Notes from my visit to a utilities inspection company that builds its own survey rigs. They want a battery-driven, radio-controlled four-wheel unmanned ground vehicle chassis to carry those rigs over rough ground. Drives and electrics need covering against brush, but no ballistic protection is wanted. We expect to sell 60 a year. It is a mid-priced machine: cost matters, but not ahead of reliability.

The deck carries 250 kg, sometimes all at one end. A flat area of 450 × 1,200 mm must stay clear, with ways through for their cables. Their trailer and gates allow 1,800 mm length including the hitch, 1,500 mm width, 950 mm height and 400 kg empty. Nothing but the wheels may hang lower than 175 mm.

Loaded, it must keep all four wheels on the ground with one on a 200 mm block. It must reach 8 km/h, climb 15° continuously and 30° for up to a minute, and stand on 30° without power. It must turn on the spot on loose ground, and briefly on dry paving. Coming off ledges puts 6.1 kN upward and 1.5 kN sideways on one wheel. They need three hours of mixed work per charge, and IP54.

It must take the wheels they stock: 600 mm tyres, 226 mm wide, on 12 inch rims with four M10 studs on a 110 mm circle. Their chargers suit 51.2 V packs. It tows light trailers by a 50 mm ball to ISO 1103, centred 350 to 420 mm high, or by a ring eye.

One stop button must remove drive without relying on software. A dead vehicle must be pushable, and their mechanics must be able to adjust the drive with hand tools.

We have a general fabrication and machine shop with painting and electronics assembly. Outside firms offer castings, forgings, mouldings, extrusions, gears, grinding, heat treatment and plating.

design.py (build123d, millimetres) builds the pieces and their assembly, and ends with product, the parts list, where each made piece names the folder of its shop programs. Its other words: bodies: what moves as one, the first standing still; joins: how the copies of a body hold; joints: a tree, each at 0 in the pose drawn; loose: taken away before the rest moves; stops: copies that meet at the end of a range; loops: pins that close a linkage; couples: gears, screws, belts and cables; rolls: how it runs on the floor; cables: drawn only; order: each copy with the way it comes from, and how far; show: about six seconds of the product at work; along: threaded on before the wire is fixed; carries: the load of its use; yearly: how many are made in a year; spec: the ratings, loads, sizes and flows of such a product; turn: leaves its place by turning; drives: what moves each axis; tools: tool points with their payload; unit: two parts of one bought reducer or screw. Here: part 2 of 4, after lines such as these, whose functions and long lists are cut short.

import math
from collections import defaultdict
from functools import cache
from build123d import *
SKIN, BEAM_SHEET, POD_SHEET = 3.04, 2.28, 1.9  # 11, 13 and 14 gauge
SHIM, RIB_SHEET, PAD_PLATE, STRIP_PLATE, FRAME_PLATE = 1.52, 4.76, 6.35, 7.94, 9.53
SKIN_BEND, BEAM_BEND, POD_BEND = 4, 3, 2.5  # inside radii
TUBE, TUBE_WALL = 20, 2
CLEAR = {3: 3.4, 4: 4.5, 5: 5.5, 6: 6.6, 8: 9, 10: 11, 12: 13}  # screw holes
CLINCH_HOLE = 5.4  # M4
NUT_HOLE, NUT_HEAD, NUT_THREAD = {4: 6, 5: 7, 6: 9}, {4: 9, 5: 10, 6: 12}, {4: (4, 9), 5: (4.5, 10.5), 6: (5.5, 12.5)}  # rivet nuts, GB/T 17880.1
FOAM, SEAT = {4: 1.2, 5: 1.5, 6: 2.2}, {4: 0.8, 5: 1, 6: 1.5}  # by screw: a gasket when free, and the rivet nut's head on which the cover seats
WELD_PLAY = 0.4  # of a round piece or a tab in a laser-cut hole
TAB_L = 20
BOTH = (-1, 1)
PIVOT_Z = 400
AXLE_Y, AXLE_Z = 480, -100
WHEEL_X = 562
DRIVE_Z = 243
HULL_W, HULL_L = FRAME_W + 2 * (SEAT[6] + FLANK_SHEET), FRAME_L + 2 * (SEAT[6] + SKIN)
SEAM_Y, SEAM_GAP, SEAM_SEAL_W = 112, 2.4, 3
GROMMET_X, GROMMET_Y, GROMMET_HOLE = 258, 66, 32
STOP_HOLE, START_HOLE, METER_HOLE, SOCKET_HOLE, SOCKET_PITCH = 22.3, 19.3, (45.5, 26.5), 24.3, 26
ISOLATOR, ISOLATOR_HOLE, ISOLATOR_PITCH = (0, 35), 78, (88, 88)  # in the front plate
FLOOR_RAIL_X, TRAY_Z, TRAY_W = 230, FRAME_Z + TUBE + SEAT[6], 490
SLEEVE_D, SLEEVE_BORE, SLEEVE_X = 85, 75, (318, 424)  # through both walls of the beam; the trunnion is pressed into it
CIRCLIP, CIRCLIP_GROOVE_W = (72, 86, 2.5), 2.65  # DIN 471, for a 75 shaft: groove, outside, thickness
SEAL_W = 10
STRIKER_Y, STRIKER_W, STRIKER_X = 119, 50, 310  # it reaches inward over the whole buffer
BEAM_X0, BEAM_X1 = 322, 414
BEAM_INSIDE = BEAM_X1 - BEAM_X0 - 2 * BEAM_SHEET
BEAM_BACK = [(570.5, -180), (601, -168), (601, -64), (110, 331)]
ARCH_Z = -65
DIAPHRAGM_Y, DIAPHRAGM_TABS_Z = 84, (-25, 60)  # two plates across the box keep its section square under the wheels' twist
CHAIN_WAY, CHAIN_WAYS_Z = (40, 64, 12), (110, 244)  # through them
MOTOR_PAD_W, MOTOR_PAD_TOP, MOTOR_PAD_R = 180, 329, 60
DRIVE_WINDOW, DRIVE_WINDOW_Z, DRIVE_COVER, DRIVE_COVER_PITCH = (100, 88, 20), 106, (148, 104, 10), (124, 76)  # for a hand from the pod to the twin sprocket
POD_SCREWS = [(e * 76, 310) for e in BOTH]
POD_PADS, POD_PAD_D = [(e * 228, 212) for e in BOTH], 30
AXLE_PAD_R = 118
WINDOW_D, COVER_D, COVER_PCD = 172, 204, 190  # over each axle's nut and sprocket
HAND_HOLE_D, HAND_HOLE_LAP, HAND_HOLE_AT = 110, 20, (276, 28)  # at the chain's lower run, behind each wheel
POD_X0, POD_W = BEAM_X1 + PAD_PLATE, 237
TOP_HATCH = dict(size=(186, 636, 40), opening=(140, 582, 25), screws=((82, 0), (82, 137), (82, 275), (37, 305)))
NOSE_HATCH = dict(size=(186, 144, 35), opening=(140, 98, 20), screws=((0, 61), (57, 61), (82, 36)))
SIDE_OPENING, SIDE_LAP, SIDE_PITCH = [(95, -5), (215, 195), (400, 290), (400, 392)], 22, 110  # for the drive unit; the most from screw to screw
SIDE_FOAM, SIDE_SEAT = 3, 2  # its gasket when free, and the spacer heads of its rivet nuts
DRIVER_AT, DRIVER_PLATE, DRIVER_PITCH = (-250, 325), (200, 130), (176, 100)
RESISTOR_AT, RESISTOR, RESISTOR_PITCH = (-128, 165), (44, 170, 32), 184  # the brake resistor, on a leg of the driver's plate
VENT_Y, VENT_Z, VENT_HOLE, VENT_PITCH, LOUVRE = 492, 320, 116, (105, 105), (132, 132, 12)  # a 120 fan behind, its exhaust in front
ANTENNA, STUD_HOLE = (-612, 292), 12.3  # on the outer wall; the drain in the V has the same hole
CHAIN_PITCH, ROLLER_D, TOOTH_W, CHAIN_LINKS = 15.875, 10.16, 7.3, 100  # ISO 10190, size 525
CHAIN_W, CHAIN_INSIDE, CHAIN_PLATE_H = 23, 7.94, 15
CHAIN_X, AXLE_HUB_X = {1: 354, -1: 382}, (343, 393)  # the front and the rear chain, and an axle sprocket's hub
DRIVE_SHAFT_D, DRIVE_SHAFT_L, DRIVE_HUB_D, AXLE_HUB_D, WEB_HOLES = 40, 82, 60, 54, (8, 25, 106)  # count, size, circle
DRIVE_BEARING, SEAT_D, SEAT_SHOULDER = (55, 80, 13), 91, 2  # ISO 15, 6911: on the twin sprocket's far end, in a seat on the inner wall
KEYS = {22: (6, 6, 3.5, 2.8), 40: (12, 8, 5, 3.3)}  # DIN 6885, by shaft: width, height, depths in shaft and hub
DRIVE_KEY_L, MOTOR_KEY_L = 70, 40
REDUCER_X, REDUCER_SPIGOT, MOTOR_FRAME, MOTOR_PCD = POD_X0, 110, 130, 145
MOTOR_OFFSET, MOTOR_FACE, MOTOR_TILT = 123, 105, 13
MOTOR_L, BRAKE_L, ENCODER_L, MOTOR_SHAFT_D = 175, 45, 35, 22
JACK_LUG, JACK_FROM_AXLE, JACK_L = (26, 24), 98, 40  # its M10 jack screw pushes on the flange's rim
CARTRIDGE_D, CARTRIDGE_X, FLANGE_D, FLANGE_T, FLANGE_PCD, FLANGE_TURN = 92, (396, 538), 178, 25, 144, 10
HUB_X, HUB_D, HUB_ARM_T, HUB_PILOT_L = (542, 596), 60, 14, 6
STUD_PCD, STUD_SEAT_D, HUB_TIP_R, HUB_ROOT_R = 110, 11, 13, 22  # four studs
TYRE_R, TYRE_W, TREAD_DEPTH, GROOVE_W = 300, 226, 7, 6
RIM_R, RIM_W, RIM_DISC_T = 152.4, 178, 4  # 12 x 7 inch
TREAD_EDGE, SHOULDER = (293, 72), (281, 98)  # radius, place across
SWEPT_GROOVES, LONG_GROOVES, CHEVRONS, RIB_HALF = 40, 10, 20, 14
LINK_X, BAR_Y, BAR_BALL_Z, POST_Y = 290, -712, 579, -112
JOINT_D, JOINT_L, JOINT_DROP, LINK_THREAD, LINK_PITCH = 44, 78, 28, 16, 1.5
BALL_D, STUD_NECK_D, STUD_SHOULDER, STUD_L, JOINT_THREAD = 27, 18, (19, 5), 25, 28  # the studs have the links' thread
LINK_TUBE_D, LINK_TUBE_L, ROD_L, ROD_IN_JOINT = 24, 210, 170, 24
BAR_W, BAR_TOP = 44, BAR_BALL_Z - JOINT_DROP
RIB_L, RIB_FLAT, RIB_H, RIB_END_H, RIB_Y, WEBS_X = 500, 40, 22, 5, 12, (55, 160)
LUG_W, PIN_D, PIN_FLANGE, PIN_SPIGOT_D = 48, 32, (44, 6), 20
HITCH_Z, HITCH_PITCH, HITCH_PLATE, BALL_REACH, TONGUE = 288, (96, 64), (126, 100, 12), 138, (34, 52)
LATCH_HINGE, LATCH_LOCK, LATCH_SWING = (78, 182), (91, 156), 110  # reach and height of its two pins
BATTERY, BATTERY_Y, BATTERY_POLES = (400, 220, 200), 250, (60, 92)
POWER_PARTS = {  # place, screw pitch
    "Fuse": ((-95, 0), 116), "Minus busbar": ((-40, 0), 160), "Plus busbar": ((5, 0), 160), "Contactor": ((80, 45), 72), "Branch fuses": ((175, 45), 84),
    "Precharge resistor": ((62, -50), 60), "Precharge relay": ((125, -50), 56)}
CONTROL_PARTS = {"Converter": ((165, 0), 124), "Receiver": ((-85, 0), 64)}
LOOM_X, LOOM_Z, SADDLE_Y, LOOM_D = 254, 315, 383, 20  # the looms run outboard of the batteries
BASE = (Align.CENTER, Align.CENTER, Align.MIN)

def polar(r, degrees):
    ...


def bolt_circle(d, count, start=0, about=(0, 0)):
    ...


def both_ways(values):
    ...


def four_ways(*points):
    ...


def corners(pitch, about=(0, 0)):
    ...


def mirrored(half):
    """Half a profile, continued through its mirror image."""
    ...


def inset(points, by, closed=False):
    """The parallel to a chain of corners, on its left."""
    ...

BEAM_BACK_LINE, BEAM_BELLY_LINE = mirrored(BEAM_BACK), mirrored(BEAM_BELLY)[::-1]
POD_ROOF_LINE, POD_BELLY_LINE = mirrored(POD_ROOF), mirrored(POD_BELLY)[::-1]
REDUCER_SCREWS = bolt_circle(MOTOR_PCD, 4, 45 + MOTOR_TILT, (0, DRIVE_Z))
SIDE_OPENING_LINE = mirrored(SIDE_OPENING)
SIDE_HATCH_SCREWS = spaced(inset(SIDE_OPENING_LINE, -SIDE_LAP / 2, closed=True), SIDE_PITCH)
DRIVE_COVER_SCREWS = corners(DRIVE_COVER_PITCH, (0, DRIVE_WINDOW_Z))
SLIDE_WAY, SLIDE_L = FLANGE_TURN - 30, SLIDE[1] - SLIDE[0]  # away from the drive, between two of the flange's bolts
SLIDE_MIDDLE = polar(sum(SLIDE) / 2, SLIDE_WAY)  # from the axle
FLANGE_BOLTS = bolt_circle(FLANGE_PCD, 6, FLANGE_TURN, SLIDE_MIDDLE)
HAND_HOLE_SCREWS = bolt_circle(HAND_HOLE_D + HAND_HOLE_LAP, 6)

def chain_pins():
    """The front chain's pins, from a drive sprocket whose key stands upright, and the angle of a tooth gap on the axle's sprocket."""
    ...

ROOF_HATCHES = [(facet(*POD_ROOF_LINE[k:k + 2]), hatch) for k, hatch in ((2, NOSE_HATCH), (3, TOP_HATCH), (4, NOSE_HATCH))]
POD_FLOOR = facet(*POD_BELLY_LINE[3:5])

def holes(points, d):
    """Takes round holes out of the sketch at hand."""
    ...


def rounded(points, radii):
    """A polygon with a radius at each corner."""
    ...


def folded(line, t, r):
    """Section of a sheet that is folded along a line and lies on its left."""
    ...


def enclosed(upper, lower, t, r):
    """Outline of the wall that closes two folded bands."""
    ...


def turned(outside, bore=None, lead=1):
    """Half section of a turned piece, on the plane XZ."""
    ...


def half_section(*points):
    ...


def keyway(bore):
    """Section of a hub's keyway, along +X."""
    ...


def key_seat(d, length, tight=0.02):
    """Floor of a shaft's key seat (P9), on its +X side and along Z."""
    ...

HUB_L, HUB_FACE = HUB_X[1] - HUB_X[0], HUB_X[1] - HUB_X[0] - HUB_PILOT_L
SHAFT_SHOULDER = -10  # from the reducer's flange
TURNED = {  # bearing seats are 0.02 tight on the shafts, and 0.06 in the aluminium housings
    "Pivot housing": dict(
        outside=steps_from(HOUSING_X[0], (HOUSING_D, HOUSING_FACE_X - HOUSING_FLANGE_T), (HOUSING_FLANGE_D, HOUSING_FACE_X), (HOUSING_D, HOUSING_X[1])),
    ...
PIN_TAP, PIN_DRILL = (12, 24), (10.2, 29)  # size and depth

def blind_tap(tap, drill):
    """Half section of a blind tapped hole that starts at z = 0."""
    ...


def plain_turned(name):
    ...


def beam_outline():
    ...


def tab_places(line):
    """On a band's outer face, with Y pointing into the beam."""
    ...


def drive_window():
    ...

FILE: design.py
def beam_band(line):
    with BuildPart() as band:
        extrude(folded(line, BEAM_SHEET, BEAM_BEND), amount=BEAM_INSIDE / 2, both=True)
        with Locations(*tab_places(line)):
            Box(TAB_L, BEAM_SHEET, BEAM_X1 - BEAM_X0, align=(Align.CENTER, Align.MIN, Align.CENTER))
    return band.part


@cache
def make_beam_back():
    return beam_band(BEAM_BACK_LINE)


@cache
def make_beam_belly():
    return beam_band(BEAM_BELLY_LINE)


@cache
def make_diaphragm():  # its ways lie on the side of the chain that passes
    low, high = ARCH_Z + BEAM_SHEET, BEAM_BACK[-1][1] - BEAM_SHEET
    with BuildPart() as plate:
        with BuildSketch():
            with Locations((0, (low + high) / 2)):
                Rectangle(BEAM_INSIDE, high - low)
            with Locations(*((0, z) for z in DIAPHRAGM_TABS_Z)):
                Rectangle(BEAM_X1 - BEAM_X0, TAB_L)
            with Locations(*(((CHAIN_X[1] - CHAIN_X[-1]) / 2, z) for z in CHAIN_WAYS_Z)):
                RectangleRounded(*CHAIN_WAY, mode=Mode.SUBTRACT)
        extrude(amount=POD_SHEET)
    return plate.part


@cache
def make_motor_pad():  # faced, and bored for the reducer's spigot, after welding
    half = [(MOTOR_PAD_R - 20, -MOTOR_PAD_R + 2), (MOTOR_PAD_R, -20), (MOTOR_PAD_W / 2, DRIVE_WINDOW_Z), (MOTOR_PAD_W / 2, MOTOR_PAD_TOP)]
    with BuildPart() as pad:
        with BuildSketch():
            add(rounded(mirrored(half), [10] * 8))
            holes([(0, 0)], SLEEVE_D + WELD_PLAY)
            holes([(0, DRIVE_Z)], REDUCER_SPIGOT)
            holes(REDUCER_SCREWS, CLEAR[8])
            holes(POD_SCREWS + DRIVE_COVER_SCREWS, 6)
            add(drive_window(), mode=Mode.SUBTRACT)
        extrude(amount=PAD_PLATE)
    return pad.part


@cache
def make_axle_pad():  # flush with the beam's back and belly, whose welds take the wheel's moment; faced after welding
    with BuildPart() as pad:
        with BuildSketch():
            Circle(AXLE_PAD_R)
            with Locations((-AXLE_Y, -AXLE_Z)):
                add(beam_outline(), mode=Mode.INTERSECT)
            with Locations(SLIDE_MIDDLE):
                SlotCenterToCenter(SLIDE_L, CARTRIDGE_D + WELD_PLAY, rotation=SLIDE_WAY, mode=Mode.SUBTRACT)
            holes(FLANGE_BOLTS, CLEAR[10])
        extrude(amount=PAD_PLATE)
    return pad.part


@cache
def make_jack_lug():
    with BuildPart() as lug:
        with BuildSketch():
            RectangleRounded(*JACK_LUG, 2)
            holes([(0, 0)], 10)
        extrude(amount=FRAME_PLATE)
    return lug.part


@cache
def make_drive_cover():
    with BuildPart() as cover:
        with BuildSketch():
            RectangleRounded(*DRIVE_COVER)
            holes(corners(DRIVE_COVER_PITCH), CLEAR[6])
        extrude(amount=POD_SHEET)
    return cover.part


@cache
def make_pod_pad():
    with BuildPart() as pad:
        with BuildSketch():
            Circle(POD_PAD_D / 2)
            holes([(0, 0)], 6)
        extrude(amount=PAD_PLATE)
    return pad.part


@cache
def make_striker():  # under the arch, from the outer wall to a little past the inner one
    with BuildPart() as striker:
        with BuildSketch():
            RectangleRounded(BEAM_X1 - STRIKER_X, STRIKER_W, 3)
        extrude(amount=FRAME_PLATE)
    return striker.part


def chain_hatch(gasket=False):
    with BuildPart() as hatch:
        with BuildSketch():
            Circle(HAND_HOLE_D / 2 + HAND_HOLE_LAP)
            holes(HAND_HOLE_SCREWS, NUT_HEAD[4] if gasket else CLEAR[4])
            if gasket:
                holes([(0, 0)], HAND_HOLE_D)
        extrude(amount=FOAM[4] if gasket else POD_SHEET)
    return hatch.part


@cache
def make_chain_hatch():
    return chain_hatch()


@cache
def make_chain_gasket():
    return chain_hatch(gasket=True)


def cover_outline(hole=CLEAR[4]):
    with BuildSketch(mode=Mode.PRIVATE) as cover:
        Circle(COVER_D / 2)
        holes(bolt_circle(COVER_PCD, 6), hole)
    return cover.sketch


@cache
def make_axle_cover():
    with BuildPart() as cover:
        extrude(cover_outline(), amount=POD_SHEET)
    return cover.part


@cache
def make_axle_cover_gasket():
    with BuildPart() as gasket:
        with BuildSketch():
            add(cover_outline(NUT_HEAD[4]))
            holes([(0, 0)], WINDOW_D)
        extrude(amount=FOAM[4])
    return gasket.part


# ---------------------------------------------------------------- pod

@cache
def make_pod_inner_wall():
    with BuildPart() as wall:
        with BuildSketch():
            add(enclosed(POD_ROOF_LINE, POD_BELLY_LINE, POD_SHEET, POD_BEND))
            holes([(0, 0)], SLEEVE_D + 10)  # clear of the sleeve's weld
            with Locations(Pos(0, DRIVE_Z) * Rot(0, 0, MOTOR_TILT)):
                add(motor_flange(play=1.5), mode=Mode.SUBTRACT)  # the reducer sits on the steel pad
            add(drive_window(), mode=Mode.SUBTRACT)
            holes(POD_SCREWS + POD_PADS + DRIVE_COVER_SCREWS, CLEAR[6])
        extrude(amount=POD_SHEET)
    return wall.part


def side_opening():
    return rounded(SIDE_OPENING_LINE, [10] * len(SIDE_OPENING_LINE))


@cache
def make_pod_outer_wall():
    with BuildPart() as wall:
        with BuildSketch():
            add(enclosed(POD_ROOF_LINE, POD_BELLY_LINE, POD_SHEET, POD_BEND))
            add(side_opening(), mode=Mode.SUBTRACT)
            holes(SIDE_HATCH_SCREWS, NUT_HOLE[4])
            holes([ANTENNA], STUD_HOLE)
            with Locations(*((e * VENT_Y, VENT_Z) for e in BOTH)):
                Circle(VENT_HOLE / 2, mode=Mode.SUBTRACT)
                holes(corners(VENT_PITCH), NUT_HOLE[4])
        extrude(amount=POD_SHEET)
    return wall.part


@cache
def make_pod_roof():
    with BuildPart() as roof:
        extrude(folded(POD_ROOF_LINE, POD_SHEET, POD_BEND), amount=POD_W / 2 - POD_SHEET, both=True)
        for face, hatch in ROOF_HATCHES:
            with BuildSketch(face):
                RectangleRounded(*hatch["opening"])
                with Locations(*four_ways(*hatch["screws"])):
                    Circle(NUT_HOLE[4] / 2)
            extrude(amount=2 * POD_SHEET, both=True, mode=Mode.SUBTRACT)
    return roof.part


@cache
def make_pod_belly():
    with BuildPart() as belly:
        extrude(folded(POD_BELLY_LINE, POD_SHEET, POD_BEND), amount=POD_W / 2 - POD_SHEET, both=True)
        with Locations(POD_FLOOR):
            Hole(STUD_HOLE / 2, 2 * POD_SHEET)  # for the drain
    return belly.part


@cache
def make_driver_plate():  # carries the driver and the brake resistor, and spreads their heat into the pod's wall
    (x, y), leg = (size / 2 for size in DRIVER_PLATE), Vector(RESISTOR_AT) - Vector(DRIVER_AT)
    foot, side = leg.Y - RESISTOR_PITCH / 2 - 10, leg.X + RESISTOR[0] / 2
    with BuildPart() as plate:
        with BuildSketch():
            add(rounded([(-x, y), (-x, -y), (x, -y), (x, foot), (side, foot), (side, 10 - y), (x, 40 - y), (x, y)], [6] * 8))
            holes(corners(DRIVER_PITCH) + corners((0, RESISTOR_PITCH), tuple(leg)[:2]), 4)
        extrude(amount=PAD_PLATE)
    return plate.part


def roof_hatch(size, opening, screws, gasket=False):
    with BuildPart() as hatch:
        with BuildSketch():
            RectangleRounded(*size)
            holes(four_ways(*screws), NUT_HEAD[4] if gasket else CLEAR[4])
            if gasket:
                RectangleRounded(*opening, mode=Mode.SUBTRACT)
        extrude(amount=FOAM[4] if gasket else POD_SHEET)
    return hatch.part


def side_hatch(gasket=False):
    with BuildPart() as hatch:
        with BuildSketch():
            add(rounded(inset(SIDE_OPENING_LINE, -SIDE_LAP, closed=True), [15] * len(SIDE_OPENING_LINE)))
            holes(SIDE_HATCH_SCREWS, NUT_HEAD[4] if gasket else CLEAR[4])
            if gasket:
                add(side_opening(), mode=Mode.SUBTRACT)
        extrude(amount=SIDE_FOAM if gasket else POD_SHEET)
    return hatch.part


@cache
def make_top_hatch():
    return roof_hatch(**TOP_HATCH)


@cache
def make_nose_hatch():
    return roof_hatch(**NOSE_HATCH)


@cache
def make_side_hatch():
    return side_hatch()


@cache
def make_top_gasket():
    return roof_hatch(**TOP_HATCH, gasket=True)


@cache
def make_nose_gasket():
    return roof_hatch(**NOSE_HATCH, gasket=True)


@cache
def make_side_gasket():
    return side_hatch(gasket=True)


@cache
def make_vent_gasket():
    with BuildPart() as gasket:
        with BuildSketch():
            RectangleRounded(*LOUVRE[:2], 6)
            holes([(0, 0)], VENT_HOLE)
            holes(corners(VENT_PITCH), NUT_HEAD[4])
        extrude(amount=FOAM[4])
    return gasket.part


# ---------------------------------------------------------------- balance bar and links

@cache
def make_bar_strip():
    with BuildPart() as strip:
        with BuildSketch():
            SlotCenterToCenter(2 * LINK_X, BAR_W)
            holes(four_ways((LINK_X, 0)), STUD_SHOULDER[0] + 0.5)
            holes([(0, 0)], PIN_SPIGOT_D + WELD_PLAY)
        extrude(amount=STRIP_PLATE)
    return strip.part


@cache
def make_bar_rib():
    with BuildPart() as rib:
        with BuildSketch():
            Polygon(*mirrored([(RIB_L / 2, 0), (RIB_L / 2, RIB_END_H), (RIB_FLAT / 2, RIB_H)]), align=None)
        extrude(amount=RIB_SHEET)
    return rib.part


def bar_web(x):
    """A web between the ribs, as high as they are at x."""
    height = round(RIB_H - (RIB_H - RIB_END_H) * (x - RIB_FLAT / 2) / (RIB_L / 2 - RIB_FLAT / 2))
    with BuildPart() as web:
        with BuildSketch():
            Rectangle(2 * RIB_Y - RIB_SHEET, height, align=(Align.CENTER, Align.MIN))
        extrude(amount=RIB_SHEET)
    return web.part


@cache
def make_inner_web():
    return bar_web(WEBS_X[0])


@cache
def make_outer_web():
    return bar_web(WEBS_X[1])


@cache
def make_bar_pin():
    with BuildPart() as pin:
        revolve(turned(**TURNED["Bar pin"]))
        revolve(blind_tap(PIN_TAP, PIN_DRILL), mode=Mode.SUBTRACT)
    return pin.part


@cache
def make_bar_bush():
    return plain_turned("Bar bush")


@cache
def make_lower_bush():
    return plain_turned("Lower bush")


TOMMY_HOLE = 6


@cache
def make_link_tube():  # right-hand thread at z = 0, left-hand at the far end
    with BuildPart() as tube:
        revolve(turned(**TURNED["Link tube"]))
        with Locations(Plane.YZ), Locations((0, LINK_TUBE_L / 2)):
            Hole(TOMMY_HOLE / 2)
    return tube.part


@cache
def make_front_rod():
    return plain_turned("Link rod")


@cache
def make_rear_rod():  # left-hand thread toward the tube
    return plain_turned("Link rod")


# ---------------------------------------------------------------- bought: fasteners

PITCH = {3: 0.5, 4: 0.7, 5: 0.8, 6: 1, 8: 1.25, 10: 1.5, 12: 1.75, 20: 2.5}
FLATS = {4: 7, 8: 13, 10: 16, 12: 18, 16: 24, 20: 30, 24: 36}
BUTTON_HEADS = {3: (5.7, 1.65, 2), 4: (7.6, 2.2, 2.5), 5: (9.5, 2.75, 3), 6: (10.5, 3.3, 4)}  # across, high, key
CAP_HEADS = {8: (13, 6), 10: (16, 8)}  # across, key
HEX_HEADS = {4: 2.8, 8: 5.3, 10: 6.4, 12: 7.5}
NUTS = {"ISO4032": {8: (6.8, 0), 10: (8.4, 0), 12: (10.8, 0), 16: (14.8, 0), 20: (18, 0)}, "ISO4035": {10: (5, 0), 16: (8, 0)}, "ISO10511": {24: (21.5, 7.2)}}  # hexagon, collar
HUB_WASHER, FLANGE_WASHER = (25, 44, 4), (10.5, 20, 2)
RIVET_NUTS = {  # thread, the sheet that it is set in, the depth of a closed end, and the height of its head
    "Rivet nut M5": (5, TUBE_WALL, 0, SEAT[5]), "Rivet nut M6": (6, TUBE_WALL, 0, SEAT[6]), "Blind nut M4": (4, BEAM_SHEET, 4, SEAT[4]), "Blind nut M6": (6, SKIN, 4, SEAT[6]),
    "Spacer nut M4": (4, POD_SHEET, 4, SIDE_SEAT)}
WHEEL_STUD_L, WHEEL_NUT_FLATS, WHEEL_NUT_H = 32, 17, 10


def hexagon(flats):
    return Face(Wire.make_polygon(bolt_circle(flats / math.cos(math.pi / 6), 6)))


@cache
def make_screw(standard, d, length):
    with BuildPart() as screw:
        tip = min(0.12 * d, 0.6)
        revolve(half_section((0, -length), (d / 2 - tip, -length), (d / 2, tip - length), (d / 2, 0), (0, 0)))
        if standard == "ISO4017":
            extrude(hexagon(FLATS[d]), amount=HEX_HEADS[d])
        else:
            across, high, key = BUTTON_HEADS[d] if standard == "ISO7380" else (CAP_HEADS[d][0], d, CAP_HEADS[d][1])
            with BuildSketch(Plane.XZ):
                with BuildLine():
                    if standard == "ISO7380":
                        Polyline((0.23 * across, high), (0, high), (0, 0), (across / 2, 0), (across / 2, 0.15 * high))
                        ThreePointArc((across / 2, 0.15 * high), (0.39 * across, 0.68 * high), (0.23 * across, high))
                    else:
                        Polyline((0, 0), (across / 2, 0), (across / 2, 0.9 * high), (across / 2 - 0.1 * high, high), (0, high), close=True)
                make_face()
            revolve()
            extrude(Pos(0, 0, high) * hexagon(key), amount=-0.55 * high, mode=Mode.SUBTRACT)
    return screw.part


@cache
def make_set_screw(d, length):
    with BuildPart() as screw:
        revolve(half_section((0, -length), (0.4 * d, -length), (d / 2, 0.1 * d - length), (d / 2, 0), (0, 0)))
        extrude(hexagon(d / 2), amount=-0.39 * d, mode=Mode.SUBTRACT)
    return screw.part


@cache
def make_nut(standard, d):
    high, collar = NUTS[standard][d]
    with BuildPart() as nut:
        extrude(hexagon(FLATS[d]), amount=high)
        revolve(turned([(1.16 * FLATS[d], high)], lead=0.08 * FLATS[d]), mode=Mode.INTERSECT)
        if collar:
            with Locations((0, 0, high)):
                Cone(0.47 * FLATS[d], 0.4 * FLATS[d], collar, align=BASE)
        Hole(d / 2)
    return nut.part


@cache
def make_ring(bore, outer, width, lead=0):
    """Washers, standoffs and plain bushes."""
    with BuildPart() as ring:
        revolve(turned([(outer, width)], [(bore, width)], lead))
    return ring.part


@cache
def make_clinch_nut():
    with BuildPart() as nut:
        revolve(half_section((4 / 2, -0.9), (CLINCH_HOLE / 2, -0.9), (CLINCH_HOLE / 2, 0), (7.9 / 2, 0), (7.9 / 2, 2), (4 / 2, 2)))
    return nut.part


@cache
def make_rivet_nut(d, grip, closed, seat):  # as set; the M4's bulb is drawn for the beam's sheet in the pod too
    r, head, (start, end) = NUT_HOLE[d] / 2, NUT_HEAD[d] / 2, NUT_THREAD[d]
    bottom = [(r, -end - closed), (0, -end - closed), (0, 1.5 - end - closed), (d / 2, 1.5 - end - closed)] if closed else [(r, -end), (d / 2, -end)]
    with BuildPart() as nut:
        revolve(half_section((d / 2, -start), (d / 2 + 0.15, 0.3 - start), (d / 2 + 0.15, seat), (head, seat), (head, 0), (r, 0),
                             (r, -grip), (r + 1, -grip), (r + 1, -grip - 1), (r, -grip - 1.3), *bottom))
    return nut.part


@cache
def make_key(d, length):
    with BuildPart() as key:
        extrude(key_seat(d, length, tight=0), amount=KEYS[d][1])
    return key.part


@cache
def make_locknut(d, outer, width):
    with BuildPart() as nut:
        revolve(turned([(outer, width)], [(d, width)]))
        with PolarLocations(outer / 2, 4):
            Box(6, 7, width, align=BASE, mode=Mode.SUBTRACT)
    return nut.part


@cache
def make_circlip():
    groove, outer, t = CIRCLIP
    with BuildPart() as clip:
        revolve(turned([(outer, t)], [(groove, t)], 0))
        Box(outer, 8, t, align=(Align.MIN, Align.CENTER, Align.MIN), mode=Mode.SUBTRACT)
    return clip.part


@cache
def make_wheel_stud():  # knurled under its head
    r = STUD_SEAT_D / 2 + 0.04
    with BuildPart() as stud:
        revolve(half_section((0, -4), (8, -4), (9, -3), (9, 0), (r, 0), (r, 10), (5, 11), (5, WHEEL_STUD_L - 1), (4, WHEEL_STUD_L), (0, WHEEL_STUD_L)))
    return stud.part


def cone_seat(depth):
    """Half section of a wheel nut's 60 degree cone, down from the face of the rim's disc."""
    r = WHEEL_NUT_FLATS / 2
    return half_section((0, 0), (r, 0), (r - depth * math.tan(math.pi / 6), -depth), (0, -depth))


@cache
def make_wheel_nut():
    with BuildPart() as nut:
        extrude(hexagon(WHEEL_NUT_FLATS), amount=WHEEL_NUT_H)
        revolve(turned([(1.16 * WHEEL_NUT_FLATS, WHEEL_NUT_H)], lead=0.08 * WHEEL_NUT_FLATS), mode=Mode.INTERSECT)
        revolve(cone_seat(RIM_DISC_T - 1))
        Hole(10 / 2)
    return nut.part


@cache
def make_grease_nipple():
    with BuildPart() as nipple:
        revolve(half_section((0, -4.5), (3, -4.5), (3, 3), (2.2, 4.5), (2.2, 6), (3.25, 7.5), (3.25, 8.5), (1.5, 10.5), (0, 10.5)))
        extrude(hexagon(7), amount=3)
    return nipple.part


# ---------------------------------------------------------------- bought: running gear

def raceway(d, outer, width, cone, cup):
    """Radius of a tapered roller bearing's outer track at a height over the cone's back face."""
    return lambda z: outer / 2 - 3 - (z - width + cup) * math.tan(math.radians(15))


@cache
def make_bearing_cup(**size):
    r, low, high, outer = raceway(**size), size["width"] - size["cup"], size["width"], size["outer"] / 2
    with BuildPart() as cup:
        revolve(half_section((r(low), low), (outer, low), (outer, high - 1), (outer - 1, high), (r(high), high)))
    return cup.part


@cache
def make_bearing_cone(**size):
    r, low, high, bore = raceway(**size), size["width"] - size["cup"], size["cone"], size["d"] / 2
    with BuildPart() as cone:
        revolve(half_section((bore + 1, 0), (bore + 9, 0), (bore + 9, low), (r(low) - 0.03, low), (r(high) - 0.03, high), (bore, high), (bore, 1)))
    return cone.part


@cache
def make_drive_bearing_ring(inner):  # the balls are drawn as a ridge on the inner ring
    bore, outer, width = DRIVE_BEARING
    r, back, sign = (bore + outer) / 4 - 0.05 * inner, bore / 2 if inner else outer / 2 - 0.01, 1 if inner else -1
    with BuildPart() as ring:
        revolve(half_section((r, 0), (r, width / 2 - 3), (r + 2, width / 2), (r, width / 2 + 3), (r, width),
                             (back + 0.5 * sign, width), (back, width - 0.5), (back, 0.5), (back + 0.5 * sign, 0)))
    return ring.part


@cache
def make_seal(shaft, outer):
    r, big = shaft / 2, outer / 2
    with BuildPart() as seal:
        revolve(half_section((big, 0), (big, SEAL_W), (r, SEAL_W), (r, SEAL_W - 1), (r + 1.5, SEAL_W - 3), (r, 3), (r, 2), (r + 3, 1),
                             (r + 4, SEAL_W - 2.5), (big - 2.5, SEAL_W - 2.5), (big - 2.5, 0)))
    return seal.part


@cache
def make_v_ring():  # as it is before the pin stretches it and the upper bush's flange bends its lip
    r = PIN_D / 2 - 0.5
    with BuildPart() as ring:
        revolve(half_section((r, 3), (r + 3.5, -1), (r + 5, -1), (r + 2.5, 3), (r + 4.5, 3.5), (r + 3.5, 7), (r, 7)))
    return ring.part


@cache
def make_chain():  # side plates and pins drawn as one strip
    pins = chain_pins()[0]
    line = [tuple(p)[:2] for p in pins]
    with BuildPart() as chain:
        with BuildSketch() as plates:
            Polygon(*inset(line, -5.5, closed=True), align=None)
            Polygon(*inset(line, 5.5, closed=True), align=None, mode=Mode.SUBTRACT)
            with Locations(*pins):
                Circle(CHAIN_PLATE_H / 2)
        extrude(amount=CHAIN_W / 2, both=True)
        extrude(plates.sketch, amount=CHAIN_INSIDE / 2, both=True, mode=Mode.SUBTRACT)
        with Locations(*pins):
            Cylinder(ROLLER_D / 2, CHAIN_INSIDE)
    return chain.part


def tyre_section():
    half, other = TYRE_W / 2, lambda p: (p[0], -p[1])
    with BuildSketch(Plane.XZ, mode=Mode.PRIVATE) as section:
        with BuildLine():
            ThreePointArc(other(TREAD_EDGE), (TYRE_R, 0), TREAD_EDGE)
            for flip in (tuple, other):
                ThreePointArc(flip(TREAD_EDGE), flip(SHOULDER), flip((256, half - 2)))
                ThreePointArc(flip((256, half - 2)), flip((225, half)), flip((RIM_R + 16, RIM_W / 2)))
                Polyline(flip((RIM_R + 16, RIM_W / 2)), flip((RIM_R, RIM_W / 2)), flip((RIM_R, RIM_W / 2 - 14)))
                ThreePointArc(flip((RIM_R, RIM_W / 2 - 14)), flip((195, half - 22)), flip((240, half - 14)))
                ThreePointArc(flip((240, half - 14)), flip((266, 87)), flip((278, 62)))
            ThreePointArc((278, -62), (283, 0), (278, 62))
        make_face()
    return section.sketch


def tread_layer(depth):
    """The ring that lies outside the floor of a groove of this depth."""
    half = [(TYRE_R - depth, 0), (TREAD_EDGE[0] - depth + 3, 48), (TREAD_EDGE[0] - depth - 1, 76), (SHOULDER[0] - depth, 95),
            (258 - depth / 2, 111), (258 - depth / 2, 125), (TYRE_R + 9, 125)]
    return Solid.revolve(half_section(*half[1:], *((r, -z) for r, z in half[:0:-1]), half[0]), 360, Axis.Z).rotate(Axis.Z, 180)


def groove(depth, *points):
    """Cutter for a groove through points (along the tread, across it), standing on +X."""
    outline = [(TYRE_R - 75, *p) for p in (*inset(points, -GROOVE_W / 2), *inset(points, GROOVE_W / 2)[::-1])]
    return Solid.extrude(Face(Wire.make_polygon(outline)), (80, 0, 0)) & tread_layer(depth)


@cache
def make_tyre():
    """One repeat of the tread is cut, and its faces are repeated round the tyre."""
    repeat = 360 / LONG_GROOVES
    with BuildPart() as piece:
        revolve(tyre_section(), revolution_arc=repeat)
        for s in BOTH:
            revolve(Pos(TYRE_R, 0, s * RIB_HALF) * Face.make_rect(2 * TREAD_DEPTH + 3, GROOVE_W, Plane.XZ), revolution_arc=repeat, mode=Mode.SUBTRACT)
            with PolarLocations(0, 6, start_angle=s * 2.25 - 4, angular_range=6 * 360 / SWEPT_GROOVES):
                add(groove(TREAD_DEPTH - 1, (25, s * RIB_HALF), (6, s * 34), (-9, s * 62), (-16, s * 90), (-17, s * 120)), mode=Mode.SUBTRACT)
            with PolarLocations(0, 3, start_angle=s * 9 - repeat / 2, angular_range=3 * repeat):
                add(groove(TREAD_DEPTH, (118, s * 40), (0, s * 64), (-112, s * 93)), mode=Mode.SUBTRACT)
        with PolarLocations(0, 2, start_angle=9, angular_range=2 * 360 / CHEVRONS):
            add(groove(TREAD_DEPTH - 2, (-10, -RIB_HALF), (8, 0), (-10, RIB_HALF)), mode=Mode.SUBTRACT)
    ends = [Plane.XZ, Plane.XZ.rotated((0, 0, repeat))]
    skin = [f for f in piece.faces().filter_by(ends[0], reverse=True).filter_by(ends[1], reverse=True)]
    return Solid(Shell([f.rotate(Axis.Z, k * repeat) for k in range(LONG_GROOVES) for f in skin]))


DISC_X = HUB_X[0] + HUB_FACE - WHEEL_X


@cache
def make_rim():
    half, well = RIM_W / 2, RIM_R - 18
    outside = [(RIM_R + 15, -half), (RIM_R, -half), (RIM_R, 20 - half), (well, 40 - half), (well, half - 40), (RIM_R, half - 20), (RIM_R, half), (RIM_R + 15, half)]
    with BuildPart() as rim:
        revolve(half_section(*outside, *inset(outside, 3)[::-1]))
        disc = [(HUB_D / 2 + 0.1, DISC_X), (75, DISC_X), (92, DISC_X + 14), (well - 1, DISC_X + 14)]
        revolve(half_section(*disc, *inset(disc, RIM_DISC_T)[::-1]))
        with Locations((0, 0, DISC_X + RIM_DISC_T)), Locations(*bolt_circle(STUD_PCD, 4)):
            add(Solid.revolve(cone_seat(RIM_DISC_T), 360, Axis.Z), mode=Mode.SUBTRACT)
        with Locations(*bolt_circle(220, 8, 22.5)):
            Hole(14)
        with Locations(Plane((well + 5, 0, half - 32), z_dir=(-1, 0, 1))):
            Cylinder(4, 32, align=BASE)  # valve
    return rim.part


INPUT_AXIS = Plane((0, 0, MOTOR_OFFSET), x_dir=(0, 1, 0), z_dir=(1, 0, 0))
SET_SCREW = Plane((-MOTOR_SHAFT_D / 2 - 6, 0, -26), z_dir=(-1, 0, 0))  # in the reducer's input, opposite the key
SHAFT_END = SHAFT_SHOULDER - DRIVE_SHAFT_L
DRIVE_KEY_Z = SHAFT_SHOULDER - DRIVE_SHAFT_L / 2


def motor_flange(play=0):
    with BuildSketch(mode=Mode.PRIVATE) as flange:
        Rectangle(MOTOR_FRAME + 2 * play, MOTOR_FRAME + 2 * play)
        Circle(MOTOR_PCD / 2 + 10 + play, mode=Mode.INTERSECT)
    return flange.sketch


@cache
def make_reducer_case():
    with BuildPart() as case:
        revolve(turned([(120, 75), (110, MOTOR_OFFSET + 57)], lead=2))
        revolve(Pos(0, 0, -8) * turned([(REDUCER_SPIGOT - 0.04, 16)]))
        extrude(motor_flange(), amount=12)
        with Locations(*bolt_circle(MOTOR_PCD, 4, 45)):
            Hole(CLEAR[8] / 2, 13)
        with Locations(INPUT_AXIS):
            Cylinder(42, MOTOR_FACE, align=BASE)
        extrude(INPUT_AXIS.offset(MOTOR_FACE) * motor_flange(), amount=-14)
        with Locations(INPUT_AXIS.offset(MOTOR_FACE)):
            Hole(REDUCER_SPIGOT / 2, 6)
            Hole(18.05, MOTOR_FACE - 15)
            with Locations(*bolt_circle(MOTOR_PCD, 4, 45)):
                Hole(8 / 2, 15)
            with Locations(SET_SCREW):
                Hole(8 / 2)
        revolve(half_section((0, -9), (25.05, -9), (25.05, 20), (45.05, 20), (45.05, 60), (20.05, 60), (20.05, 150), (0, 150)), mode=Mode.SUBTRACT)
    return case.part


@cache
def make_reducer_shaft():  # with its planet carrier
    r = DRIVE_SHAFT_D / 2 - 0.01
    with BuildPart() as shaft:
        revolve(half_section((0, SHAFT_END), (r - 1, SHAFT_END), (r, SHAFT_END + 1), (r, SHAFT_SHOULDER), (25, SHAFT_SHOULDER), (25, 20.1), (45, 20.1), (45, 59.9),
                             (20, 59.9), (20, 149), (0, 149)))
        extrude(Pos(0, 0, DRIVE_KEY_Z) * key_seat(DRIVE_SHAFT_D, DRIVE_KEY_L), amount=KEYS[DRIVE_SHAFT_D][1], mode=Mode.SUBTRACT)
    return shaft.part


@cache
def make_reducer_input():  # keyed hollow shaft, from the motor's face inward
    with BuildPart() as hub:
        revolve(half_section((0, 21 - MOTOR_FACE), (18, 21 - MOTOR_FACE), (18, -8), (MOTOR_SHAFT_D / 2, -8), (MOTOR_SHAFT_D / 2, -58), (0, -58)))
        extrude(keyway(MOTOR_SHAFT_D), amount=-58, mode=Mode.SUBTRACT)
        with Locations(SET_SCREW):
            Cylinder(6 / 2, 16, mode=Mode.SUBTRACT)
    return hub.part


MOTOR_PLUG, MOTOR_KEY_Z, BRAKE_GLAND, LEVER_TURN = (78, 0, 15), -31, (44, 0, BRAKE_L + 12), 70


@cache
def make_motor_stator():
    with BuildPart() as stator:
        revolve(turned([(124, MOTOR_L)], lead=2))
        extrude(motor_flange(), amount=12)
        Cylinder(REDUCER_SPIGOT / 2 - 0.02, 10)
        with Locations(*bolt_circle(MOTOR_PCD, 4, 45)):
            Hole(CLEAR[8] / 2)
        with Locations((MOTOR_PLUG[0] - 2, 0, MOTOR_PLUG[2])):
            Box(34, 36, 48, align=BASE)
        revolve(half_section((0, -6), (12.55, -6), (12.55, 25), (35.5, 25), (35.5, MOTOR_L - 25), (10.05, MOTOR_L - 25), (10.05, MOTOR_L), (0, MOTOR_L)), mode=Mode.SUBTRACT)
    return stator.part


@cache
def make_motor_rotor():  # with the brake's disc and the encoder's shaft
    r, disc = MOTOR_SHAFT_D / 2 - 0.01, MOTOR_L + 10
    with BuildPart() as rotor:
        revolve(half_section((0, -55), (r - 1, -55), (r, -54), (r, -5), (12.5, -5), (12.5, 25.1), (35, 25.1), (35, MOTOR_L - 25.1), (10, MOTOR_L - 25.1), (10, disc), (42, disc),
                             (42, disc + 8), (4.5, disc + 8), (4.5, MOTOR_L + BRAKE_L + 20), (0, MOTOR_L + BRAKE_L + 20)))
        extrude(Pos(0, 0, MOTOR_KEY_Z) * key_seat(MOTOR_SHAFT_D, MOTOR_KEY_L), amount=KEYS[MOTOR_SHAFT_D][1], mode=Mode.SUBTRACT)
    return rotor.part

@cache
def make_motor_brake():
    with BuildPart() as brake:
        revolve(turned([(112, BRAKE_L)], [(30, 9.7), (86, 18.3), (20, BRAKE_L)]))
        with Locations((BRAKE_GLAND[0], 0, BRAKE_L)):
            Cylinder(7, BRAKE_GLAND[2] - BRAKE_L, align=BASE)
        with BuildSketch(Plane.XY.offset(26)):  # the release lever, under the top hatch: latched over, it frees the wheels of a dead vehicle; drawn at rest
            Circle(61)
            Rectangle(122, 122, rotation=LEVER_TURN, align=(Align.MIN, Align.CENTER), mode=Mode.INTERSECT)
            with PolarLocations(75, 1, start_angle=LEVER_TURN):
                SlotOverall(44, 16)
            holes([(0, 0)], 110)
        extrude(amount=10)
    return brake.part


@cache
def make_motor_encoder():
    with BuildPart() as encoder:
        revolve(turned([(58, ENCODER_L)]))
        Hole(4.55, 22)
        with Locations(Plane.YZ.offset(24)), Locations((0, ENCODER_L / 2)):
            Cylinder(7, 18, align=BASE)
    return encoder.part


# ---------------------------------------------------------------- bought: ball joints and hitch

@cache
def make_ball_socket():  # stud down Z, shank along X
    r = JOINT_D / 2
    with BuildPart() as socket:
        with BuildSketch(Plane.XZ):
            with BuildLine():
                Polyline((r, -1), (r, -8), (r - 2, -10), (14.5, -10), (12, -7), (0, -7), (0, 20))
                ThreePointArc((0, 20), (15.3, 13.8), (r, -1))
            make_face()
        revolve()
        with BuildSketch():
            floor, bore = JOINT_L - JOINT_THREAD, LINK_THREAD / 2
            Polygon((15, 0), (floor, 0), (floor, bore), (JOINT_L, bore), (JOINT_L, 13.5), (JOINT_L - 10, 13.5), (JOINT_L - 10, 12), (40, 12), (15, 9.5), align=None)
        revolve(axis=Axis.X)
        Sphere(BALL_D / 2 + 0.03, mode=Mode.SUBTRACT)
    return socket.part


@cache
def make_ball_stud():  # 250 kg on the middle of one lid bends its neck with 80 MPa
    with BuildPart() as stud:
        Sphere(BALL_D / 2)
        revolve(Pos(0, 0, -JOINT_DROP - STUD_L) * turned([(LINK_THREAD, STUD_L - STUD_SHOULDER[1]), (STUD_SHOULDER[0], STUD_L), (22, STUD_L + 11), (STUD_NECK_D, STUD_L + JOINT_DROP)]))
        extrude(Pos(0, 0, -JOINT_DROP) * hexagon(27), amount=6)
    return stud.part


@cache
def make_ball_boot():
    base = 6 - JOINT_DROP
    with BuildPart() as boot:
        revolve(half_section((11, base), (16, base), (20, -18), (20.5, -13), (19, -10), (17, -10), (18, -14), (16, -18), (11, -18)))
    return boot.part


HITCH_SIDE = Plane((0, 0, 0), x_dir=(0, -1, 0), z_dir=(-1, 0, 0))  # reach behind the hull, height
LATCH_SCREWS, LATCH_FACE = four_ways((18, 0)), (112, 168)
CHEEK_X, CHEEK_T, LATCH_REST, HINGE_PIN_D, LOCK_PIN_D = 26.5, 7, 142, 12, 8


@cache
def make_hitch_body():  # its neck is cut back round the bar's lug; the latch lies on it when shut, and meets it again when open
    stop = [tuple(Vector(LATCH_HINGE) + Vector(polar(r, 90 + LATCH_SWING)))[:2] for r in (23, 28)]
    with BuildPart() as body:
        with BuildSketch(Plane.XZ):
            RectangleRounded(*HITCH_PLATE[:2], 12)
            holes(corners(HITCH_PITCH), CLEAR[12])
        extrude(amount=HITCH_PLATE[2])
        neck = [(0, -40), (30, -28), (72, 14), (104, TONGUE[0]), (BALL_REACH, TONGUE[0]), (BALL_REACH, TONGUE[1]), (100, TONGUE[1]), (78, 74), (78, 118), (94, 134), (94, LATCH_REST),
                (stop[0][0], LATCH_REST), *stop, (stop[1][0], 110), (0, 110)]
        extrude(HITCH_SIDE * rounded(neck, [0, 20, 40, 10, 0, 0, 20, 20, 10, 0, 0, 0, 0, 0, 8, 0]), amount=27, both=True)
        with BuildSketch(Plane.XY.offset(TONGUE[0])):
            with Locations((0, -BALL_REACH)):
                RectangleRounded(58, 58, 14)
        extrude(amount=TONGUE[1] - TONGUE[0])
        with Locations((0, -BALL_REACH, sum(TONGUE) / 2)):
            Hole(21 / 2, 10)
            with Locations((-9, -31, 0), (9, -31, 0)):
                Sphere(4, mode=Mode.SUBTRACT)
        for s in BOTH:
            with BuildSketch(HITCH_SIDE.offset(s * (CHEEK_X + CHEEK_T / 2))):
                add(rounded([(30, 120), (102, 130), (102, 194), (38, 200)], [16] * 4))
                holes([LATCH_LOCK], LOCK_PIN_D + 0.2)
            extrude(amount=CHEEK_T / 2, both=True)
        with Locations(HITCH_SIDE), Locations(LATCH_HINGE):
            Cylinder(HINGE_PIN_D / 2, 2 * (CHEEK_X + CHEEK_T + 2))
    return body.part


@cache
def make_hitch_latch():
    x, z = LATCH_HINGE
    jaw = [(x + 2, LATCH_REST), (95, LATCH_REST), (103, 135), (146, 135), (140, 143), (LATCH_FACE[0], 147), (LATCH_FACE[0], 184), (102, 196), (x + 8, z + 19), (x + 8, z + 26.5), (x, z + 26.5), (x, z)]
    with BuildPart() as latch:
        with BuildSketch(HITCH_SIDE):
            add(rounded(jaw, [0, 0, 4, 2, 6, 6, 4, 4, 0, 3, 0, 0]))
            with Locations(LATCH_HINGE):
                Circle(22)
            holes([LATCH_HINGE], HINGE_PIN_D + 0.2)
            holes([LATCH_LOCK], LOCK_PIN_D + 0.2)
        extrude(amount=CHEEK_X - 0.3, both=True)
        with Locations(Plane.XZ.offset(LATCH_FACE[0])), Locations(*((x, LATCH_FACE[1]) for x, _ in LATCH_SCREWS)):
            Hole(6 / 2, 11)
    return latch.part


@cache
def make_lock_pin():  # a sprung ball in its tip keeps it in
    with BuildPart() as pin:
        revolve(Pos(0, 0, -2 * (CHEEK_X + CHEEK_T) - 5) * turned([(LOCK_PIN_D, 2 * (CHEEK_X + CHEEK_T) + 5), (9.5, 2 * (CHEEK_X + CHEEK_T) + 10), (15, 2 * (CHEEK_X + CHEEK_T) + 13)], lead=0.5))
    return pin.part


@cache
def make_tow_ball():  # ISO 1103
    with BuildPart() as ball:
        with BuildSketch(Plane.XZ):
            with BuildLine():
                Polyline((9, 80), (0, 80), (0, -46), (9, -46), (10, -45), (10, 0), (27, 0), (27, 7))
                ThreePointArc((27, 7), (17, 15), (14.5, 28))
                Line((14.5, 28), (14.5, 36.3))
                ThreePointArc((14.5, 36.3), (25, 56.7), (9, 80))
            make_face()
        revolve()
        with Locations((-33, 0, 0), (33, 0, 0)):
            Box(18, 54, 20, align=BASE, mode=Mode.SUBTRACT)  # flats for a spanner
    return ball.part


# ---------------------------------------------------------------- bought: electrics

FOOT_T = 4.5
TERMINALS = {  # tops of the studs and sockets
    "Fuse": [(0, -32, 40), (0, 32, 40), (-18, 0, 30)],  # packs, isolator, charge socket
    "Branch fuses": [(0, 0, 40), (18, -20, 30), (-18, -20, 30)],  # the main rail's stud, converter, precharge
    "Contactor": [(35, 0, 40), (-35, 0, 40), (0, -18, 68)],  # in, out, coil
    "Precharge relay": [(9, 10, 30), (-9, 10, 30), (0, -10, 30)],  # in, out, coil
    "Precharge resistor": [(0, -18, 26), (0, 18, 26)],
    "Plus busbar": [(0, 45, 40), (0, -45, 40), (0, -15, 40)],  # in, left driver, right driver
    "Minus busbar": [(0, y, 36) for y in both_ways((12, 36, 60))],
    "Converter": [(22, 12, 40), (0, 12, 40), (-22, -14, 40)],  # plus, minus, 24 V
    "Receiver": [(0, -14, 24), (-9, 14, 24), (9, 14, 24)],  # signal, two antennas
    "Motor driver": [(x, 0, 68) for x in both_ways((13, 39, 65))],  # fan, control, plus, minus, brake resistor, encoder
}
CASES = {"Fuse": (56, 96, 24), "Branch fuses": (56, 64, 24), "Contactor": (54, 54, 62), "Precharge relay": (34, 40, 24), "Precharge resistor": (24, 46, 16),
         "Plus busbar": (44, 144, 24), "Minus busbar": (28, 144, 20), "Converter": (74, 110, 32), "Receiver": (36, 48, 16)}
DRIVER_PHASES = (95, 0, 32)


@cache
def make_tray_unit(name):
    pitch = {**POWER_PARTS, **CONTROL_PARTS}[name][1]
    with BuildPart() as unit:
        with BuildSketch():
            RectangleRounded(20, pitch + 14, 5)
            holes(four_ways((0, pitch / 2)), CLEAR[4])
        extrude(amount=FOOT_T)
        with BuildSketch():
            RectangleRounded(*CASES[name][:2], 22 if name == "Contactor" else 4)
        extrude(amount=CASES[name][2])
        for x, y, z in TERMINALS[name]:
            with Locations((x, y)):
                Cylinder(9 if z > 30 else 5, z, align=BASE)
    return unit.part


@cache
def make_motor_driver():
    with BuildPart() as driver:
        with BuildSketch():
            RectangleRounded(190, 120, 6)
            holes(corners(DRIVER_PITCH), CLEAR[4])
        extrude(amount=FOOT_T)
        with BuildSketch():
            RectangleRounded(160, 116, 8)
        extrude(amount=58)
        with Locations((0, 0, 50)), Locations(*((0, y) for y in both_ways((24, 34, 44)))):
            Box(170, 5, 10, align=BASE, mode=Mode.SUBTRACT)
        with Locations(*((x, y) for x, y, _ in TERMINALS["Motor driver"])):
            Cylinder(10, TERMINALS["Motor driver"][0][2], align=BASE)
        with Locations(Plane.YZ), Locations((0, DRIVER_PHASES[2])):
            Cylinder(14, DRIVER_PHASES[0], align=BASE)
    return driver.part


RESISTOR_LEAD, FAN_LEAD = (0, 70, RESISTOR[2]), (0, 0, -40)


@cache
def make_brake_resistor():
    with BuildPart() as resistor:
        with BuildSketch():
            RectangleRounded(RESISTOR[0], RESISTOR_PITCH + 14, 3)
            holes(corners((0, RESISTOR_PITCH)), CLEAR[4])
        extrude(amount=FOOT_T)
        Box(*RESISTOR, align=BASE)
        with Locations((0, 0, RESISTOR[2] - 4)), Locations(*((x, 0) for x in both_ways((8, 16)))):
            Box(3, RESISTOR[1], 4, align=BASE, mode=Mode.SUBTRACT)
    return resistor.part


@cache
def make_louvre(fan):  # its filter mat and the fan's rotor are drawn solid
    with BuildPart() as louvre:
        with BuildSketch():
            RectangleRounded(*LOUVRE[:2], 6)
        extrude(amount=LOUVRE[2])
        with Locations((0, 0, 4)), GridLocations(0, 12, 1, 9):
            Box(92, 8, LOUVRE[2], align=BASE, mode=Mode.SUBTRACT)
        with Locations((0, 0, LOUVRE[2])), Locations(*corners(VENT_PITCH)):
            CounterBoreHole(CLEAR[4] / 2, NUT_HEAD[4] / 2, LOUVRE[2] - POD_SHEET, LOUVRE[2])
        if fan:
            revolve(Pos(0, 0, FAN_LEAD[2]) * turned([(VENT_HOLE - 2, 2 - FAN_LEAD[2])]))
    return louvre.part


def screw_pocket(d, seat, top):
    """Half section of a hole that takes a rivet nut's head from behind, and a screw's head from the front."""
    head, hole = NUT_HEAD[d] / 2 + 0.2, CLEAR[d] / 2
    return half_section((0, 0), (head, 0), (head, SEAT[d]), (hole, SEAT[d]), (hole, seat), (head, seat), (head, top), (0, top))


POLE_H, POLE_R, POLE_THREAD, POLE_STRAP_T = 16, 10, 13, 3
FUSE_LEAD = (-38, 13, -POLE_H / 2)


@cache
def make_terminal_fuse():  # on a pack's plus pole
    with BuildPart() as fuse:
        with Locations((FUSE_LEAD[0] / 2, 0)):
            Box(2 * POLE_R - FUSE_LEAD[0], 2 * POLE_R, POLE_STRAP_T, align=BASE)
        Hole(CLEAR[8] / 2)
        with Locations((FUSE_LEAD[0], 0, -POLE_H)):
            Box(2 * FUSE_LEAD[1], 2 * FUSE_LEAD[1], POLE_H, align=BASE)
    return fuse.part


@cache
def make_battery():
    with BuildPart() as pack:
        Box(*BATTERY, align=BASE)
        fillet(pack.edges(), 6)
        with Locations(*((s * BATTERY_POLES[0], BATTERY_POLES[1], BATTERY[2]) for s in BOTH)):
            Cylinder(POLE_R, POLE_H, align=BASE)
            with Locations((0, 0, POLE_H)):
                Hole(8 / 2, POLE_THREAD)
    return pack.part


BUTTON_DEPTH, ISOLATOR_DEPTH, ISOLATOR_STUD_X, ISOLATOR_SEAT = 36, 62, 17, SEAT[6] + SKIN


@cache
def make_button(d, proud):
    with BuildPart() as button:
        revolve(half_section((0, -BUTTON_DEPTH), (d / 2 - 2, -BUTTON_DEPTH), (d / 2 - 2, -16), (d / 2, -16), (d / 2, 0), (d / 2 + 2, 0), (d / 2 + 2, 1.5), (d / 2, 2.5),
                             (d / 2 - 2, 2.5), (d / 2 - 2, proud - 1), (d / 2 - 3, proud), (0, proud)))
    return button.part


@cache
def make_panel_nut(d):
    with BuildPart() as nut:
        extrude(hexagon(d + 5), amount=4)
        Hole(d / 2)
    return nut.part


@cache
def make_voltmeter():
    with BuildPart() as meter:
        Box(48, 29, 2.5, align=BASE)
        with Locations((0, 0, 2)):
            Box(38, 18, 1, align=BASE, mode=Mode.SUBTRACT)
        with Locations((0, 0, -20)):
            Box(45, 26, 20, align=BASE)
        with Locations(*((s * 22.5, 0, -SKIN - 2.1) for s in BOTH)):
            Box(1.6, 8, 4)  # catches
    return meter.part


SOCKET_FLANGE_T, SOCKET_DEPTH = 3, 26


@cache
def make_charge_socket():
    with BuildPart() as socket:
        with BuildSketch():
            RectangleRounded(36, 36, 4)
            holes(corners((SOCKET_PITCH, SOCKET_PITCH)), CLEAR[3])
        extrude(amount=SOCKET_FLANGE_T)
        with Locations((0, 0, -SOCKET_DEPTH)):
            Cylinder(12, SOCKET_DEPTH, align=BASE)
        revolve(turned([(26, 10), (29, 16)]))  # the shut flap
        with Locations((0, 14, SOCKET_FLANGE_T)):
            Box(16, 10, 12, align=BASE)
        with Locations((0, 20, 11)):
            Cylinder(3, 32, rotation=(0, 90, 0))  # its hinge
    return socket.part


@cache
def make_isolator():  # its knob lies in a pan, behind the face of the plate; covered M10 studs
    with BuildPart() as switch:
        with BuildSketch():
            RectangleRounded(108, 108, 10)
        extrude(amount=8)
        revolve(Pos(0, 0, -ISOLATOR_DEPTH) * turned([(ISOLATOR_HOLE - 2, ISOLATOR_DEPTH + 2)]))
        with Locations((0, 0, -24)):
            Cylinder(34, 32, align=BASE, mode=Mode.SUBTRACT)
            Cylinder(22, 8, align=BASE)
            Box(12, 52, 22, align=BASE)
        with Locations(*((s * ISOLATOR_STUD_X, 0, -ISOLATOR_DEPTH - 20) for s in BOTH)):
            Cylinder(11, 20, align=BASE)
        with Locations(*corners(ISOLATOR_PITCH)):
            add(Solid.revolve(screw_pocket(6, ISOLATOR_SEAT, 8), 360, Axis.Z), mode=Mode.SUBTRACT)
    return switch.part


@cache
def make_seam_seal():  # as it is before the lids squeeze it
    with BuildPart() as seal:
        Box(HULL_W, SEAM_SEAL_W, SKIN, align=BASE)
    return seal.part


@cache
def make_antenna():
    with BuildPart() as puck:
        revolve(half_section((0, -14), (6, -14), (6, 0), (24, 0), (23, 11), (18, 15), (0, 15)))
    return puck.part


@cache
def make_breather():
    with BuildPart() as vent:
        revolve(half_section((0, -10), (6, -10), (6, 0), (8.5, 0), (8.5, 5), (7, 6.5), (0, 6.5)))
    return vent.part


@cache
def make_saddle():  # with its tie, which is drawn round whatever the loom
    r, reach = LOOM_D / 2 + 2, LOOM_X - FLOOR_RAIL_X
    with BuildPart() as saddle:
        with BuildSketch(Plane.XZ):
            Polygon((-8, 0), (reach + 8, 0), (reach + 8, 5), (reach - 10, 5), (reach - 10, 3), (-8, 3), align=None)
            with Locations((reach, r + 0.5)):
                Circle(r)
                Circle(LOOM_D / 2, mode=Mode.SUBTRACT)
        extrude(amount=7, both=True)
        Hole(CLEAR[6] / 2)
    return saddle.part


@cache
def make_open_grommet():
    r, t = GROMMET_HOLE / 2, BEAM_SHEET
    with BuildPart() as grommet:
        revolve(half_section((r - 5, -2.5), (r + 2, -2.5), (r + 3, 0), (r, 0), (r, t), (r + 3, t), (r + 2, t + 2.5), (r - 5, t + 2.5)))
    return grommet.part


@cache
def make_grommet():
    r = GROMMET_HOLE / 2
    with BuildPart() as grommet:
        revolve(half_section((0, 0.5), (r - 4, 0.5), (r - 4, -2.5), (r + 2, -2.5), (r + 3, 0), (r, 0), (r, SKIN), (r + 5, SKIN), (r + 4, SKIN + 2.5), (r - 3, SKIN + 3), (r - 5, 2), (0, 2)))
    return grommet.part


# ---------------------------------------------------------------- placing

X, Y, Z = Vector(1, 0, 0), Vector(0, 1, 0), Vector(0, 0, 1)
HAND = {-1: "left", 1: "right"}
END = {-1: "rear", 1: "front"}
PLACES, BODIES, JOINS, CABLES = defaultdict(list), defaultdict(list, hull=[]), [], []
PART = {}  # copies that joints, drives and cables name


def at(origin, z=Z, x=X):
    return Plane(origin, x_dir=x, z_dir=z).location


def outward(s, x, y=0, z=0, turn=0):
    """A place in the side unit s, with Z pointing away from the hull and X turned up from forward."""
    return at((s * x, y, PIVOT_Z + z), s * X, (0, *polar(1, turn)))


def inward(s, x, y=0, z=0, turn=0):
    return at((s * x, y, PIVOT_Z + z), -s * X, (0, *polar(1, turn)))


def upright(s, x, t, y=0, z=PIVOT_Z):
    """Place of a side-view plate that reaches from x to x + t on side s."""
    return at((s * (x + t / 2) - t / 2, y, z), X, Y)


def spot(place, point):
    return (place * Pos(point)).position


def copies(piece, places, body="hull"):
    names = []
    for place in places:
        PLACES[piece].append(place)
        names.append(f"{piece}-{len(PLACES[piece])}")
    BODIES[body] += names
    return names


def copy(piece, place, body="hull"):
    return copies(piece, [place], body)[0]


def pattern(piece, face, points, z=0, body="hull"):
    return copies(piece, [face * Pos(x, y, z) for x, y in points], body)


def join(kind, names, *others):
    JOINS.extend([a, b, kind] for a in ([names] if isinstance(names, str) else names) for b in others)
    return names


def put(names, way=None, travel=40, **more):
    """A step of the assembly: what goes in, and the way it comes from."""
    step = {"put": [names] if isinstance(names, str) else list(names), **more}
    return step | {"from": list(way), "travel": travel} if way else step


def put_along(names, *moves):
    return put(names, path=[list(move) for move in moves])


def group(name, steps, way, travel):
    return [{"group": name, "steps": steps}, put("@" + name, way, travel)]


def normal(place):
    return Plane(place).z_dir


def locked(screws, threads):
    """Thread locker: each screw in the nearest of the copies that it may be screwed into."""
    where = lambda name: PLACES[name.rpartition("-")[0]][int(name.rpartition("-")[2]) - 1].position
    for screw in screws if threads else ():
        join("glue", screw, min(threads, key=lambda name: (where(name) - where(screw)).length))
    return screws


def screwed(piece, face, points, z=0, body="hull", travel=30, locked_in=()):
    return put(locked(pattern(piece, face, points, z, body), locked_in), normal(face), travel)


def riveted(piece, face, points, sheet, body="hull"):
    """Rivet nuts, set after coating."""
    return put(join("crimp", pattern(piece, face, points, 0, body), sheet), normal(face), 20)


def bearing(name, place, fixed, turning, housing):
    cup, cone = copy(f"{name} cup", place, fixed), copy(f"{name} cone", place, turning)
    join("press", cup, housing)
    return cone, put([cup, cone], -normal(place), 60)


FLIP = Rot(0, 180, 0)
